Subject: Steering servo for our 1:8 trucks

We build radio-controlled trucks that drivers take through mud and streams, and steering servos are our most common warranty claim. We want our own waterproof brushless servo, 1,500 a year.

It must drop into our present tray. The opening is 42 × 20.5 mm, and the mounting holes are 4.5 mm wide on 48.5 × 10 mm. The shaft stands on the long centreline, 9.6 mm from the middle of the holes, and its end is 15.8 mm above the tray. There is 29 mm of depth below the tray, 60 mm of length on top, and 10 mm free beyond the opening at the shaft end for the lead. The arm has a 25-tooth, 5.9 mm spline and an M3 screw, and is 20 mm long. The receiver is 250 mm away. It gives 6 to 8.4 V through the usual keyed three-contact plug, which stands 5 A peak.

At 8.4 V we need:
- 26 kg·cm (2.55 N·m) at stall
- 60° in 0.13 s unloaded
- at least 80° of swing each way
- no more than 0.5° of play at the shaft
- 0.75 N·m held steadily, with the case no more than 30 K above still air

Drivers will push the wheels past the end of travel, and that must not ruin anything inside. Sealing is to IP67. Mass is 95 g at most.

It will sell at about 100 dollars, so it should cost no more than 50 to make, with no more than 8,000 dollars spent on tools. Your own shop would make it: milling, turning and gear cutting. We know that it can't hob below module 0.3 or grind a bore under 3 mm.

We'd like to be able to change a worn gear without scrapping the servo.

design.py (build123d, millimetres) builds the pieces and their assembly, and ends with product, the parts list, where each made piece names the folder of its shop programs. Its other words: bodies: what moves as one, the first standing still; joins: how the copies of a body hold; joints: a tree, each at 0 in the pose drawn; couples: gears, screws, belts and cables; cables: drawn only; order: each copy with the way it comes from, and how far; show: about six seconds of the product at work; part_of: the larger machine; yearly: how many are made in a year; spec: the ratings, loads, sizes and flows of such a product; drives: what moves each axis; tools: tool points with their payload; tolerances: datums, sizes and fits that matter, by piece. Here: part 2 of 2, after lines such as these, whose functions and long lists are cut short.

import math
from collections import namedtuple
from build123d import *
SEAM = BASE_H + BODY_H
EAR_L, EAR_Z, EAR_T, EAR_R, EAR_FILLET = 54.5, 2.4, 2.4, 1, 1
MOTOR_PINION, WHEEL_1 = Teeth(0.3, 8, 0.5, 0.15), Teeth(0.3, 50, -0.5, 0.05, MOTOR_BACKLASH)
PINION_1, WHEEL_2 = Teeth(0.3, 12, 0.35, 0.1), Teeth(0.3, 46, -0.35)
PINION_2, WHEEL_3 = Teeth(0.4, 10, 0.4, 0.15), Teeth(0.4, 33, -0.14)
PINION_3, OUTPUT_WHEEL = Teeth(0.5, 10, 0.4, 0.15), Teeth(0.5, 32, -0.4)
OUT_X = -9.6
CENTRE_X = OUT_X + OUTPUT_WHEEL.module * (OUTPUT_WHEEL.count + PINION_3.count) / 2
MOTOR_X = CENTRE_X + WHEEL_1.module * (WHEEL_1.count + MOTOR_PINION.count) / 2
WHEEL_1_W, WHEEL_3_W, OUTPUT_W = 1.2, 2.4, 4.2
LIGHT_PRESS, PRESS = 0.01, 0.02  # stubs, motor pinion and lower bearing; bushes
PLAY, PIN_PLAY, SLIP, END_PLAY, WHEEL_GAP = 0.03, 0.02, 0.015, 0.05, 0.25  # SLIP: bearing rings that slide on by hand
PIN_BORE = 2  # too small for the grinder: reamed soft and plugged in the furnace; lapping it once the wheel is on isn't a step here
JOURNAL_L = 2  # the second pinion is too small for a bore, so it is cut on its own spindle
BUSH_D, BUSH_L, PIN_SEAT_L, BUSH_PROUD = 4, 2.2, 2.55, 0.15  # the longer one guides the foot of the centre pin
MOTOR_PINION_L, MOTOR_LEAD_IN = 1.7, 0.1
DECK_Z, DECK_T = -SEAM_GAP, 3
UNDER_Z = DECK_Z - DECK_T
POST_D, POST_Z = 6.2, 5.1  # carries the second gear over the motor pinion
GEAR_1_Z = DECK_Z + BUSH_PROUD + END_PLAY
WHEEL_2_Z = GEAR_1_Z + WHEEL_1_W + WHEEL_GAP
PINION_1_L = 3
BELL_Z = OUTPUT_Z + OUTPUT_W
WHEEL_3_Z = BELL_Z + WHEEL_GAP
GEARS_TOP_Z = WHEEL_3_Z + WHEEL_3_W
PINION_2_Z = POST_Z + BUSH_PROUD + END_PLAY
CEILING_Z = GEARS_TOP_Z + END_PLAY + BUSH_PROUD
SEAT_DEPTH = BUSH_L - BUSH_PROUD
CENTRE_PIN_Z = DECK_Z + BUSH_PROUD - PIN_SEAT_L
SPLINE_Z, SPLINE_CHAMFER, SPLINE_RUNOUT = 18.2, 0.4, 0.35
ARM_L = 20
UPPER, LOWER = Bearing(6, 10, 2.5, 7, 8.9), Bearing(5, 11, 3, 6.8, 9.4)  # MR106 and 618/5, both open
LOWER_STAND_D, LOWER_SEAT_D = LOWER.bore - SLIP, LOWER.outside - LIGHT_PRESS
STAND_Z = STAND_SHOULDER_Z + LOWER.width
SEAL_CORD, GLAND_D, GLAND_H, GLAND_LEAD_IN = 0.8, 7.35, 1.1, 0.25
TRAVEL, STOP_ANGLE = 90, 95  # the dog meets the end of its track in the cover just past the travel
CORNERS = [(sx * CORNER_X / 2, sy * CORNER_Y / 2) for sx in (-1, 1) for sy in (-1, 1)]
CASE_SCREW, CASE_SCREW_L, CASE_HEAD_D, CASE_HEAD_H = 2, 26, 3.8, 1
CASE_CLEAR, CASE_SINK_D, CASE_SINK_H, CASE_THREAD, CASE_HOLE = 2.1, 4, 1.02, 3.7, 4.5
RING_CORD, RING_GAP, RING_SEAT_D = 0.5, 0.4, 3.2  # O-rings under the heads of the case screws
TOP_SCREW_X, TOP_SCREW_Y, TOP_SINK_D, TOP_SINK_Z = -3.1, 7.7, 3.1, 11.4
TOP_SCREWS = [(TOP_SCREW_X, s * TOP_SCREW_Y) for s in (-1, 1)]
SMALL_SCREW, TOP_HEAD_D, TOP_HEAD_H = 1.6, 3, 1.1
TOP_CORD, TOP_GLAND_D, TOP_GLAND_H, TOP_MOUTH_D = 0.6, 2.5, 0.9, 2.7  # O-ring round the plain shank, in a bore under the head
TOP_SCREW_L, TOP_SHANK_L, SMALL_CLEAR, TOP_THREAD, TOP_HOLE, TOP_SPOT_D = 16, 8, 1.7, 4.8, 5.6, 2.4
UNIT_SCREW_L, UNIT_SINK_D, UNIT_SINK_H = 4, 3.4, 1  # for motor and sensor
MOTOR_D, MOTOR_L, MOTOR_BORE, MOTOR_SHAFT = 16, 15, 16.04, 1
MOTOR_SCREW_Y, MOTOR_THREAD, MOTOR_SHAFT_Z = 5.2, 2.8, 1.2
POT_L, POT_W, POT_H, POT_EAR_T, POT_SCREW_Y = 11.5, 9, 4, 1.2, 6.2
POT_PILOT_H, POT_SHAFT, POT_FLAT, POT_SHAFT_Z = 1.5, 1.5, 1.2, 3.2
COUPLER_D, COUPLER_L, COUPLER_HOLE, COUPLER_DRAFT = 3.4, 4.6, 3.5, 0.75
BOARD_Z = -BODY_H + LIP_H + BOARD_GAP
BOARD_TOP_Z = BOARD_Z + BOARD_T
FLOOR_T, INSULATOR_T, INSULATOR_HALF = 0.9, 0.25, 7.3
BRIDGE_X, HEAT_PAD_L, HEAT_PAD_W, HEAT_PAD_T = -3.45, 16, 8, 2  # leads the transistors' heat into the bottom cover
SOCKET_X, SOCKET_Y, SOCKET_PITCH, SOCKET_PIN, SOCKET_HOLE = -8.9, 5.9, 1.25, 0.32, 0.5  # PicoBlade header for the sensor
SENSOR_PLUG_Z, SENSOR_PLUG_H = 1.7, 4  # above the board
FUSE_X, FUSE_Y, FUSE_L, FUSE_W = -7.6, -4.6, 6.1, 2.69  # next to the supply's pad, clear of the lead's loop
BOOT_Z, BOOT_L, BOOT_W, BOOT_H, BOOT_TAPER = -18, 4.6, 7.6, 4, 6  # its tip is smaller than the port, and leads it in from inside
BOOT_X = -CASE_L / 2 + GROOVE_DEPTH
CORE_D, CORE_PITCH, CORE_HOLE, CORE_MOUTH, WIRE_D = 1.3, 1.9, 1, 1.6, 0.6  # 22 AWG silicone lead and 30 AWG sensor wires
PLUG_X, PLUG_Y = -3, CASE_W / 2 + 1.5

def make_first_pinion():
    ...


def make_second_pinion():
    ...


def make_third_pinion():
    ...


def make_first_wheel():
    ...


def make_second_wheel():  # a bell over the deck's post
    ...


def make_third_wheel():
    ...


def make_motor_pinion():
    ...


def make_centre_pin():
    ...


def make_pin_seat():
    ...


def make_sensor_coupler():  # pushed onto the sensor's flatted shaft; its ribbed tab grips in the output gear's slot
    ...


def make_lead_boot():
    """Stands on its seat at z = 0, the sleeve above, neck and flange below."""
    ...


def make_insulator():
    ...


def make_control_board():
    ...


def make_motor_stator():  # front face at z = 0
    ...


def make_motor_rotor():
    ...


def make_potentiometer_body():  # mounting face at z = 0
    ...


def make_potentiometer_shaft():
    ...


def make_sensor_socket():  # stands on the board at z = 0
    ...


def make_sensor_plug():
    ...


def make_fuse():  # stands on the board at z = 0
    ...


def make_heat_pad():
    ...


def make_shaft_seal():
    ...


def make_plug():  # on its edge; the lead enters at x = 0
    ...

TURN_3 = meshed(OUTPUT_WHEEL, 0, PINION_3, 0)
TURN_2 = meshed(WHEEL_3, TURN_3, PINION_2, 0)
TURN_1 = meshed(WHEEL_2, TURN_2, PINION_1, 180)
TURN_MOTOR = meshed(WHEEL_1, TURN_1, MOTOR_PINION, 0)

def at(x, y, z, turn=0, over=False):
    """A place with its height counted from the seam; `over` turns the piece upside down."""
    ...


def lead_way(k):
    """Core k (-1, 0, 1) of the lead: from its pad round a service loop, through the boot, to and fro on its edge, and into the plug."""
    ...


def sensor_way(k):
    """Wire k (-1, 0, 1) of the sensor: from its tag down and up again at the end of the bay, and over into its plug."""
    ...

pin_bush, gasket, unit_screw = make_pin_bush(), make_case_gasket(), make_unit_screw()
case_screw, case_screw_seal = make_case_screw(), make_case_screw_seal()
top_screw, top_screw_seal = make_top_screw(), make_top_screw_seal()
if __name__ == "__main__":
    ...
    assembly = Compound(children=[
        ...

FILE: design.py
        at(OUT_X, 0, CEILING_Z + UPPER.width + GLAND_H / 2) * make_shaft_seal(),  # Shaft seal-1
        at(CENTRE_X, 0, GEARS_TOP_Z, TURN_3, over=True) * make_third_pinion(),  # Third pinion-1
        at(CENTRE_X, 0, WHEEL_3_Z, TURN_3) * make_third_wheel(),  # Third wheel-1
        at(MOTOR_X, 0, PINION_2_Z - JOURNAL_L, TURN_2) * make_second_pinion(),  # Second pinion-1
        at(MOTOR_X, 0, WHEEL_2_Z, TURN_2) * make_second_wheel(),  # Second wheel-1
        at(CENTRE_X, 0, GEAR_1_Z, TURN_1) * make_first_pinion(),  # First pinion-1
        at(CENTRE_X, 0, GEAR_1_Z + WHEEL_1_W, TURN_1, over=True) * make_first_wheel(),  # First wheel-1
        at(CENTRE_X, 0, CENTRE_PIN_Z) * make_centre_pin(),  # Centre pin-1
        at(CENTRE_X, 0, CENTRE_PIN_Z) * make_pin_seat(),  # Pin seat-1
        at(MOTOR_X, 0, POST_Z - SEAT_DEPTH) * pin_bush,  # Pin bush-1
        *[at(x, 0, CEILING_Z + SEAT_DEPTH, over=True) * pin_bush for x in (CENTRE_X, MOTOR_X)],  # Pin bush
        at(MOTOR_X, 0, UNDER_Z) * make_motor_stator(),  # Motor stator-1
        at(MOTOR_X, 0, UNDER_Z) * make_motor_rotor(),  # Motor rotor-1
        at(MOTOR_X, 0, MOTOR_SHAFT_Z - MOTOR_PINION_L, TURN_MOTOR) * make_motor_pinion(),  # Motor pinion-1
        at(OUT_X, 0, UNDER_Z) * make_potentiometer_body(),  # Potentiometer body-1
        at(OUT_X, 0, UNDER_Z) * make_potentiometer_shaft(),  # Potentiometer shaft-1
        at(OUT_X, 0, POT_SHAFT_Z - COUPLER_HOLE) * make_sensor_coupler(),  # Sensor coupler-1
        *[at(MOTOR_X, s * MOTOR_SCREW_Y, DECK_Z - UNIT_SINK_H) * unit_screw for s in (-1, 1)],  # Unit screw
        *[at(OUT_X, s * POT_SCREW_Y, UNDER_Z - POT_EAR_T, over=True) * unit_screw for s in (-1, 1)],  # Unit screw
        at(0, 0, BOARD_Z) * make_control_board(),  # Control board-1
        at(SOCKET_X, SOCKET_Y, BOARD_TOP_Z) * make_sensor_socket(),  # Sensor socket-1
        at(SOCKET_X, SOCKET_Y, BOARD_TOP_Z + SENSOR_PLUG_Z) * make_sensor_plug(),  # Sensor plug-1
        at(FUSE_X, FUSE_Y, BOARD_TOP_Z) * make_fuse(),  # Fuse-1
        at(0, 0, FLOOR_T - SEAM) * make_insulator(),  # Insulator-1
        at(BRIDGE_X, 0, FLOOR_T - SEAM) * make_heat_pad(),  # Heat pad-1
        Location(Plane((BOOT_X, 0, SEAM + BOOT_Z), x_dir=(0, 1, 0), z_dir=(-1, 0, 0))) * make_lead_boot(),  # Lead boot-1
        at(PLUG_X, PLUG_Y, -SEAM) * make_plug(),  # Plug-1
        *[at(x, y, TOP_SINK_Z) * top_screw for x, y in TOP_SCREWS],  # Top screw
        *[at(x, y, TOP_SINK_Z - TOP_GLAND_H / 2) * top_screw_seal for x, y in TOP_SCREWS],  # Top screw seal
        *[at(x, y, CASE_SINK_H - SEAM, over=True) * case_screw for x, y in CORNERS],  # Case screw
        *[at(x, y, CASE_SINK_H + RING_GAP / 2 - SEAM) * case_screw_seal for x, y in CORNERS],  # Case screw seal
    ])


def made(folder, material, finish):
    return {"folder": folder, "material": material, "finish": finish}


def thread(male, d, pitch, length, y=0, plain=0):
    return {"male": male, "d": d, "pitch": pitch, "from": [0, y, -plain], "to": [0, y, -length]}


def hinge(name, x, **more):
    return {"name": name, "type": "hinge", "on": "case", "moves": name, "at": [x, 0, SEAM + BELL_Z], "axis": [0, 0, 1], **more}


def mesh(follows, drive, small, large, between):
    return {"follows": follows, "drive": drive, "ratio": -large.count / small.count, "between": between}


def fits(d, size, *places):
    """Round faces of one diameter and their band; each place is the x and z of a point on the axis."""
    return [{"at": [x, 0, z], "d": d, "size": size} for x, z in places]


def from_above(*copies, travel=20):
    return {"put": list(copies), "from": [0, 0, 1], "travel": travel}


def from_below(*copies, travel=30):
    return {"put": list(copies), "from": [0, 0, -1], "travel": travel}


def copies(name, count):
    return [f"{name}-{k + 1}" for k in range(count)]


ALUMINIUM, ANODISED = "aluminium 6061-T6", "#1a1a1c anodised aluminium"
GEAR_STEEL, PIN_STEEL, BRASS = "case-hardening steel 16MnCr5", "bearing steel 100Cr6", "brass C360"
TOUGH_STEEL = "alloy steel 42CrMo4"  # sold quenched and tempered, 30 HRC
SHAFT_STEEL = "stainless steel 420"  # spline and seal track stand in the wet
CONNECTOR = "PicoBlade connector, 3 contacts at 1.25, keyed, upright header with crimp plug"
MOTOR = "brushless motor 16 x 15 with Hall sensors, 8.4 V, 22000 rpm, 16.5 mNm at 4.5 A"
SENSOR = "servo potentiometer 5k linear, conductive plastic, 220 deg"
UPPER_BEARING, LOWER_BEARING = "ball bearing MR106, open, 6 x 10 x 2.5", "ball bearing 618/5, open, 5 x 11 x 3"

product = {
    "name": "Waterproof brushless RC servo, 26 kg cm",
    "yearly": 1500,
    "part_of": "radio-controlled model vehicle",
    "pieces": {
        "Gear cover": made("gear_cover", ALUMINIUM, ANODISED),
        "Middle body": made("middle_body", ALUMINIUM, ANODISED),
        "Bottom cover": made("bottom_cover", ALUMINIUM, ANODISED),
        "Output gear": made("output_gear", SHAFT_STEEL, "#8a8470 stainless steel"),
        "Third pinion": made("third_pinion", GEAR_STEEL, "nickel"),
        "Third wheel": made("third_wheel", GEAR_STEEL, "nickel"),
        "Second pinion": made("second_pinion", GEAR_STEEL, "nickel"),
        "Second wheel": made("second_wheel", GEAR_STEEL, "nickel"),
        "First pinion": made("first_pinion", GEAR_STEEL, "nickel"),
        "First wheel": made("first_wheel", TOUGH_STEEL, "nickel"),
        "Motor pinion": made("motor_pinion", TOUGH_STEEL, "nickel"),
        "Centre pin": made("centre_pin", PIN_STEEL, "nickel"),
        "Pin bush": made("pin_bush", BRASS, "brass"),
        "Pin seat": made("pin_seat", BRASS, "brass"),
        "Sensor coupler": made("sensor_coupler", "acetal (POM)", "black plastic"),
        "Case gasket": made("case_gasket", "silicone", "black rubber"),
        "Lead boot": made("lead_boot", "silicone", "black rubber"),
        "Insulator": made("insulator", "PET", "white plastic"),
        "Control board": made("control_board", "FR4", "green"),
        "Motor stator": {"bought": MOTOR, "material": "steel", "finish": "nickel", "grams": 14,
                         "threads": [thread(False, SMALL_SCREW, 0.35, MOTOR_THREAD, y=s * MOTOR_SCREW_Y) for s in (-1, 1)]},
        "Motor rotor": {"bought": MOTOR, "material": "steel", "finish": "steel", "grams": 3.2},
        "Potentiometer body": {"bought": SENSOR, "material": "PBT-GF30", "finish": "blue plastic", "grams": 1},
        "Potentiometer shaft": {"bought": SENSOR, "material": "stainless steel", "finish": "steel", "grams": 0.2},
        "Upper inner ring": {"bought": UPPER_BEARING, "material": "bearing steel", "finish": "steel", "grams": 0.2},
        "Upper outer ring": {"bought": UPPER_BEARING, "material": "bearing steel", "finish": "steel", "grams": 0.4},
        "Lower inner ring": {"bought": LOWER_BEARING, "material": "bearing steel", "finish": "steel", "grams": 0.3},
        "Lower outer ring": {"bought": LOWER_BEARING, "material": "bearing steel", "finish": "steel", "grams": 0.9},
        "Sensor socket": {"bought": CONNECTOR, "material": "PA6", "finish": "white plastic", "grams": 0.1},
        "Sensor plug": {"bought": CONNECTOR, "material": "PA6", "finish": "white plastic", "grams": 0.05},
        "Fuse": {"bought": f"surface-mount fuse 5 A, fast, {FUSE_L} x {FUSE_W} x {FUSE_W}, breaks 300 A at 32 V DC", "material": "ceramic", "finish": "white plastic", "grams": 0.1},
        "Heat pad": {"bought": f"thermal gap pad {HEAT_PAD_L} x {HEAT_PAD_W} x {HEAT_PAD_T}, 3 W/mK, self-adhesive", "material": "silicone", "finish": "grey rubber", "grams": 0.6},
        "Case screw": {"bought": f"extra low head socket screw M{CASE_SCREW} x {CASE_SCREW_L}, stainless, with locking patch", "material": "stainless steel", "finish": "blackened steel", "grams": 0.6,
                       "threads": [thread(True, CASE_SCREW, 0.4, CASE_SCREW_L)]},
        # 0.05 Nm: the top screws only keep the gasket squeezed between its pads; the case screws carry the cover
        "Top screw": {"bought": f"low head socket screw M{SMALL_SCREW} x {TOP_SCREW_L}, part threaded, stainless, with locking patch", "material": "stainless steel", "finish": "blackened steel", "grams": 0.25,
                      "threads": [thread(True, SMALL_SCREW, 0.35, TOP_SCREW_L, plain=TOP_SHANK_L)]},
        "Unit screw": {"bought": f"ISO7045 M{SMALL_SCREW}x{UNIT_SCREW_L}"},  # set with threadlocker, which isn't listed as a join
        "Shaft seal": {"bought": f"ORING {UPPER.bore}x{SEAL_CORD}", "material": "rubber NBR"},
        "Case screw seal": {"bought": f"ORING {CASE_SCREW}x{RING_CORD}", "material": "rubber NBR"},
        "Top screw seal": {"bought": f"ORING {SMALL_SCREW}x{TOP_CORD}", "material": "rubber NBR"},
        "Plug": {"bought": "JR servo plug, 3 contacts at 2.54, keyed, 5 A peak", "material": "PA6", "finish": "black plastic", "grams": 0.5},
    },
    "bodies": {
        "case": ["Middle body-1"],
        "output": ["Output gear-1", "Upper inner ring-1", "Lower outer ring-1", "Sensor coupler-1", "Potentiometer shaft-1"],
        "third gear": ["Third pinion-1", "Third wheel-1"],
        "second gear": ["Second pinion-1", "Second wheel-1"],
        "first gear": ["First pinion-1", "First wheel-1"],
        "rotor": ["Motor rotor-1", "Motor pinion-1"],
    },
    "joins": [
        ["Pin bush-1", "Middle body-1", "press"], ["Pin bush-2", "Gear cover-1", "press"], ["Pin bush-3", "Gear cover-1", "press"],
        ["Pin seat-1", "Middle body-1", "press"],
        ["Lower outer ring-1", "Output gear-1", "press"], ["Motor pinion-1", "Motor rotor-1", "press"],
        ["Sensor coupler-1", "Potentiometer shaft-1", "press"],  # its tab is tight too, but only on the two flanks of the gear's slot
        ["First pinion-1", "First wheel-1", "press"], ["Second pinion-1", "Second wheel-1", "press"], ["Third pinion-1", "Third wheel-1", "press"],
        ["Control board-1", "Motor stator-1", "solder"], ["Sensor socket-1", "Control board-1", "solder"],
        ["Fuse-1", "Control board-1", "solder"],
        ["Insulator-1", "Bottom cover-1", "glue"], ["Heat pad-1", "Bottom cover-1", "glue"],
    ],
    "tolerances": {
        "Middle body": {"features": fits(BUSH_D, "H7", (CENTRE_X, DECK_Z - SEAT_DEPTH / 2), (MOTOR_X, POST_Z - SEAT_DEPTH / 2))
                        + fits(LOWER_STAND_D, "js7", (OUT_X, STAND_Z - LOWER.width / 2))},
        "Gear cover": {"features": fits(BUSH_D, "H7", *[(x, CEILING_Z + SEAT_DEPTH / 2) for x in (CENTRE_X, MOTOR_X)])},
        **{name: {"features": fits(BUSH_D + PRESS, "js6", (0, BUSH_L / 2))} for name in ("Pin bush", "Pin seat")},
        **{name: {"features": fits(PIN_BORE, [0, PIN_PLAY], (0, PINION_1_L / 2))} for name in ("First pinion", "Third pinion")},
        "Motor pinion": {"features": fits(MOTOR_SHAFT - LIGHT_PRESS, "JS6", (0, MOTOR_PINION_L / 2))},
    },
    "joints": [
        hinge("output", OUT_X, range=[-TRAVEL, TRAVEL]),
        hinge("third gear", CENTRE_X), hinge("second gear", MOTOR_X), hinge("first gear", CENTRE_X), hinge("rotor", MOTOR_X),
    ],
    "couples": [
        mesh("third gear", "output", PINION_3, OUTPUT_WHEEL, ["Third pinion-1", "Output gear-1"]),
        mesh("second gear", "third gear", PINION_2, WHEEL_3, ["Second pinion-1", "Third wheel-1"]),
        mesh("first gear", "second gear", PINION_1, WHEEL_2, ["First pinion-1", "Second wheel-1"]),
        mesh("rotor", "first gear", MOTOR_PINION, WHEEL_1, ["Motor pinion-1", "First wheel-1"]),
    ],
    # 16.5 mNm x 253 x 0.64 = 2.67 Nm at stall, marked 2.55; a third of it in steady work; 0.115 s for 60 degrees
    # holding 0.85 Nm takes 0.9 A and warms the case by 22 K; moving it takes 1.4 A, which is for a third of the time
    "drives": [{"joint": "output", "by": ["Motor stator-1", "Motor rotor-1"], "rated": 0.85, "peak": 2.55, "speed": 520, "brake": False}],
    "tools": [{"on": "Output gear-1", "at": [OUT_X, -ARM_L, SEAM + SPLINE_Z], "payload_kg": 4.3}],
    # Rails:  VBAT  6.0 to 8.4 V, 4.5 A at stall, from the receiver through two cores of the lead to J1, then through fuse F1, 5 A
    #         +4V   20 mA, from regulator U2, for controller U1, the Hall sensors and the potentiometer
    # Motor phases    half bridges Q1 to Q3 over Q7 to Q9, three pins soldered into J2
    # Hall sensors    inputs of U1, five pins soldered into J3
    # Potentiometer   analogue input of U1, three wires and a plug into J4
    # Motor current   shunt R15 in the lead's return, analogue input of U1
    # Command pulse   timer input of U1, third core of the lead to J1
    # There is no brake, fan or stop button: the drive stops when the supply is taken away.
    # U1 holds the current to 4.5 A, also when it reverses at speed, and cuts it after 3 s of stall or when its own sensor,
    # which lies under the motor, is hot; its firmware isn't written here
    "cables": [
        # the cores are squeezed in the boot and bonded there with silicone, so that a pull ends at its flange; the bond isn't drawn
        *[{"d": CORE_D, "finish": "black plastic", "through": lead_way(k)} for k in (-1, 0, 1)],
        *[{"d": WIRE_D, "finish": f"{colour} plastic", "through": sensor_way(k)} for k, colour in enumerate(("red", "white", "black"), -1)],
    ],
    # The board is varnished after soldering; the motor goes in with heat paste; teeth, pins, bearings and seals are greased; none is a step here
    "order": [
        {"put": ["Middle body-1"]},
        from_above("Pin seat-1", "Pin bush-1"),
        {"group": "first gear", "steps": [{"put": ["First wheel-1"]}, from_above("First pinion-1")]},
        {"put": ["@first gear"], "path": [[0, -7, 0], [0, 0, 20]]},
        from_above("Centre pin-1"),  # shut in between the deck and the cover
        {"group": "sensor", "steps": [{"put": ["Potentiometer body-1", "Potentiometer shaft-1"]}, from_above("Sensor coupler-1")]},
        from_below("@sensor", travel=35),
        from_below("Unit screw-3", "Unit screw-4"),
        # the lead's bare ends go in by the empty port and out of the open bay, and there through the free boot; drawing the lead back seats the boot
        {"put": ["Plug-1"], "from": [0, 1, 0], "travel": 10},
        {"put": ["Lead boot-1"], "path": [[9, 0, 0], [0, 0, -15]]},
        # motor and board are one unit, which fits one way round only and comes out by the motor's two screws
        {"group": "drive", "steps": [{"put": ["Motor stator-1", "Motor rotor-1"]}, from_above("Motor pinion-1"), from_below("Control board-1"),
                                     from_above("Sensor socket-1", "Sensor plug-1", "Fuse-1")]},
        # 30 mm of slack in lead and sensor wires let the cores be soldered, and the sensor be plugged in, while the board is still outside
        from_below("@drive"),
        from_above("Unit screw-1", "Unit screw-2"),
        {"group": "second gear", "steps": [{"put": ["Second wheel-1"]}, from_above("Second pinion-1")]},
        from_above("@second gear"),
        {"group": "output", "steps": [{"put": ["Output gear-1"]}, from_below("Lower inner ring-1", "Lower outer ring-1")]},
        from_above("@output"),
        {"group": "third gear", "steps": [{"put": ["Third wheel-1"]}, from_below("Third pinion-1")]},
        from_above("@third gear"),
        from_above("Upper inner ring-1", "Upper outer ring-1"),
        from_above("Shaft seal-1"),  # unsqueezed it is wider than the spline; the cover's gland closes it on the plain journal
        from_above("Case gasket-1"),
        {"group": "top", "steps": [{"put": ["Gear cover-1"]}, from_below("Pin bush-2", "Pin bush-3")]},
        from_above("@top", travel=25),
        *[step for k in (1, 2) for step in (
            {"group": f"top screw {k}", "steps": [{"put": [f"Top screw-{k}"]}, from_below(f"Top screw seal-{k}")]}, from_above(f"@top screw {k}"))],
        {"group": "bottom", "steps": [{"put": ["Bottom cover-1"]}, from_above("Insulator-1"), from_above("Heat pad-1"), from_above("Case gasket-2")]},
        from_below("@bottom"),
        from_below(*copies("Case screw seal", 4)),
        from_below(*copies("Case screw", 4), travel=35),
    ],
    "show": [
        {"move": {"output": TRAVEL}, "seconds": 1.2}, {"move": {"output": -TRAVEL}, "seconds": 2},
        {"move": {"output": TRAVEL / 3}, "seconds": 1.2}, {"move": {"output": -TRAVEL / 3}, "seconds": 0.8}, {"move": {"output": 0}, "seconds": 0.8},
    ],
    "spec": {
        "size": [EAR_L, None, SEAM + SPLINE_Z],
        "grams": 75,
        "volts": 8.4, "ip": 67,
        "watts": 38,  # at stall, for seconds only; in steady work it takes 12 W, and 2 to 7 W of them are heat
        "mates": [["Output gear-1", "M3"]],
        "loads": [{"joint": "output", "newton_metres": 2.55}],
    },
}
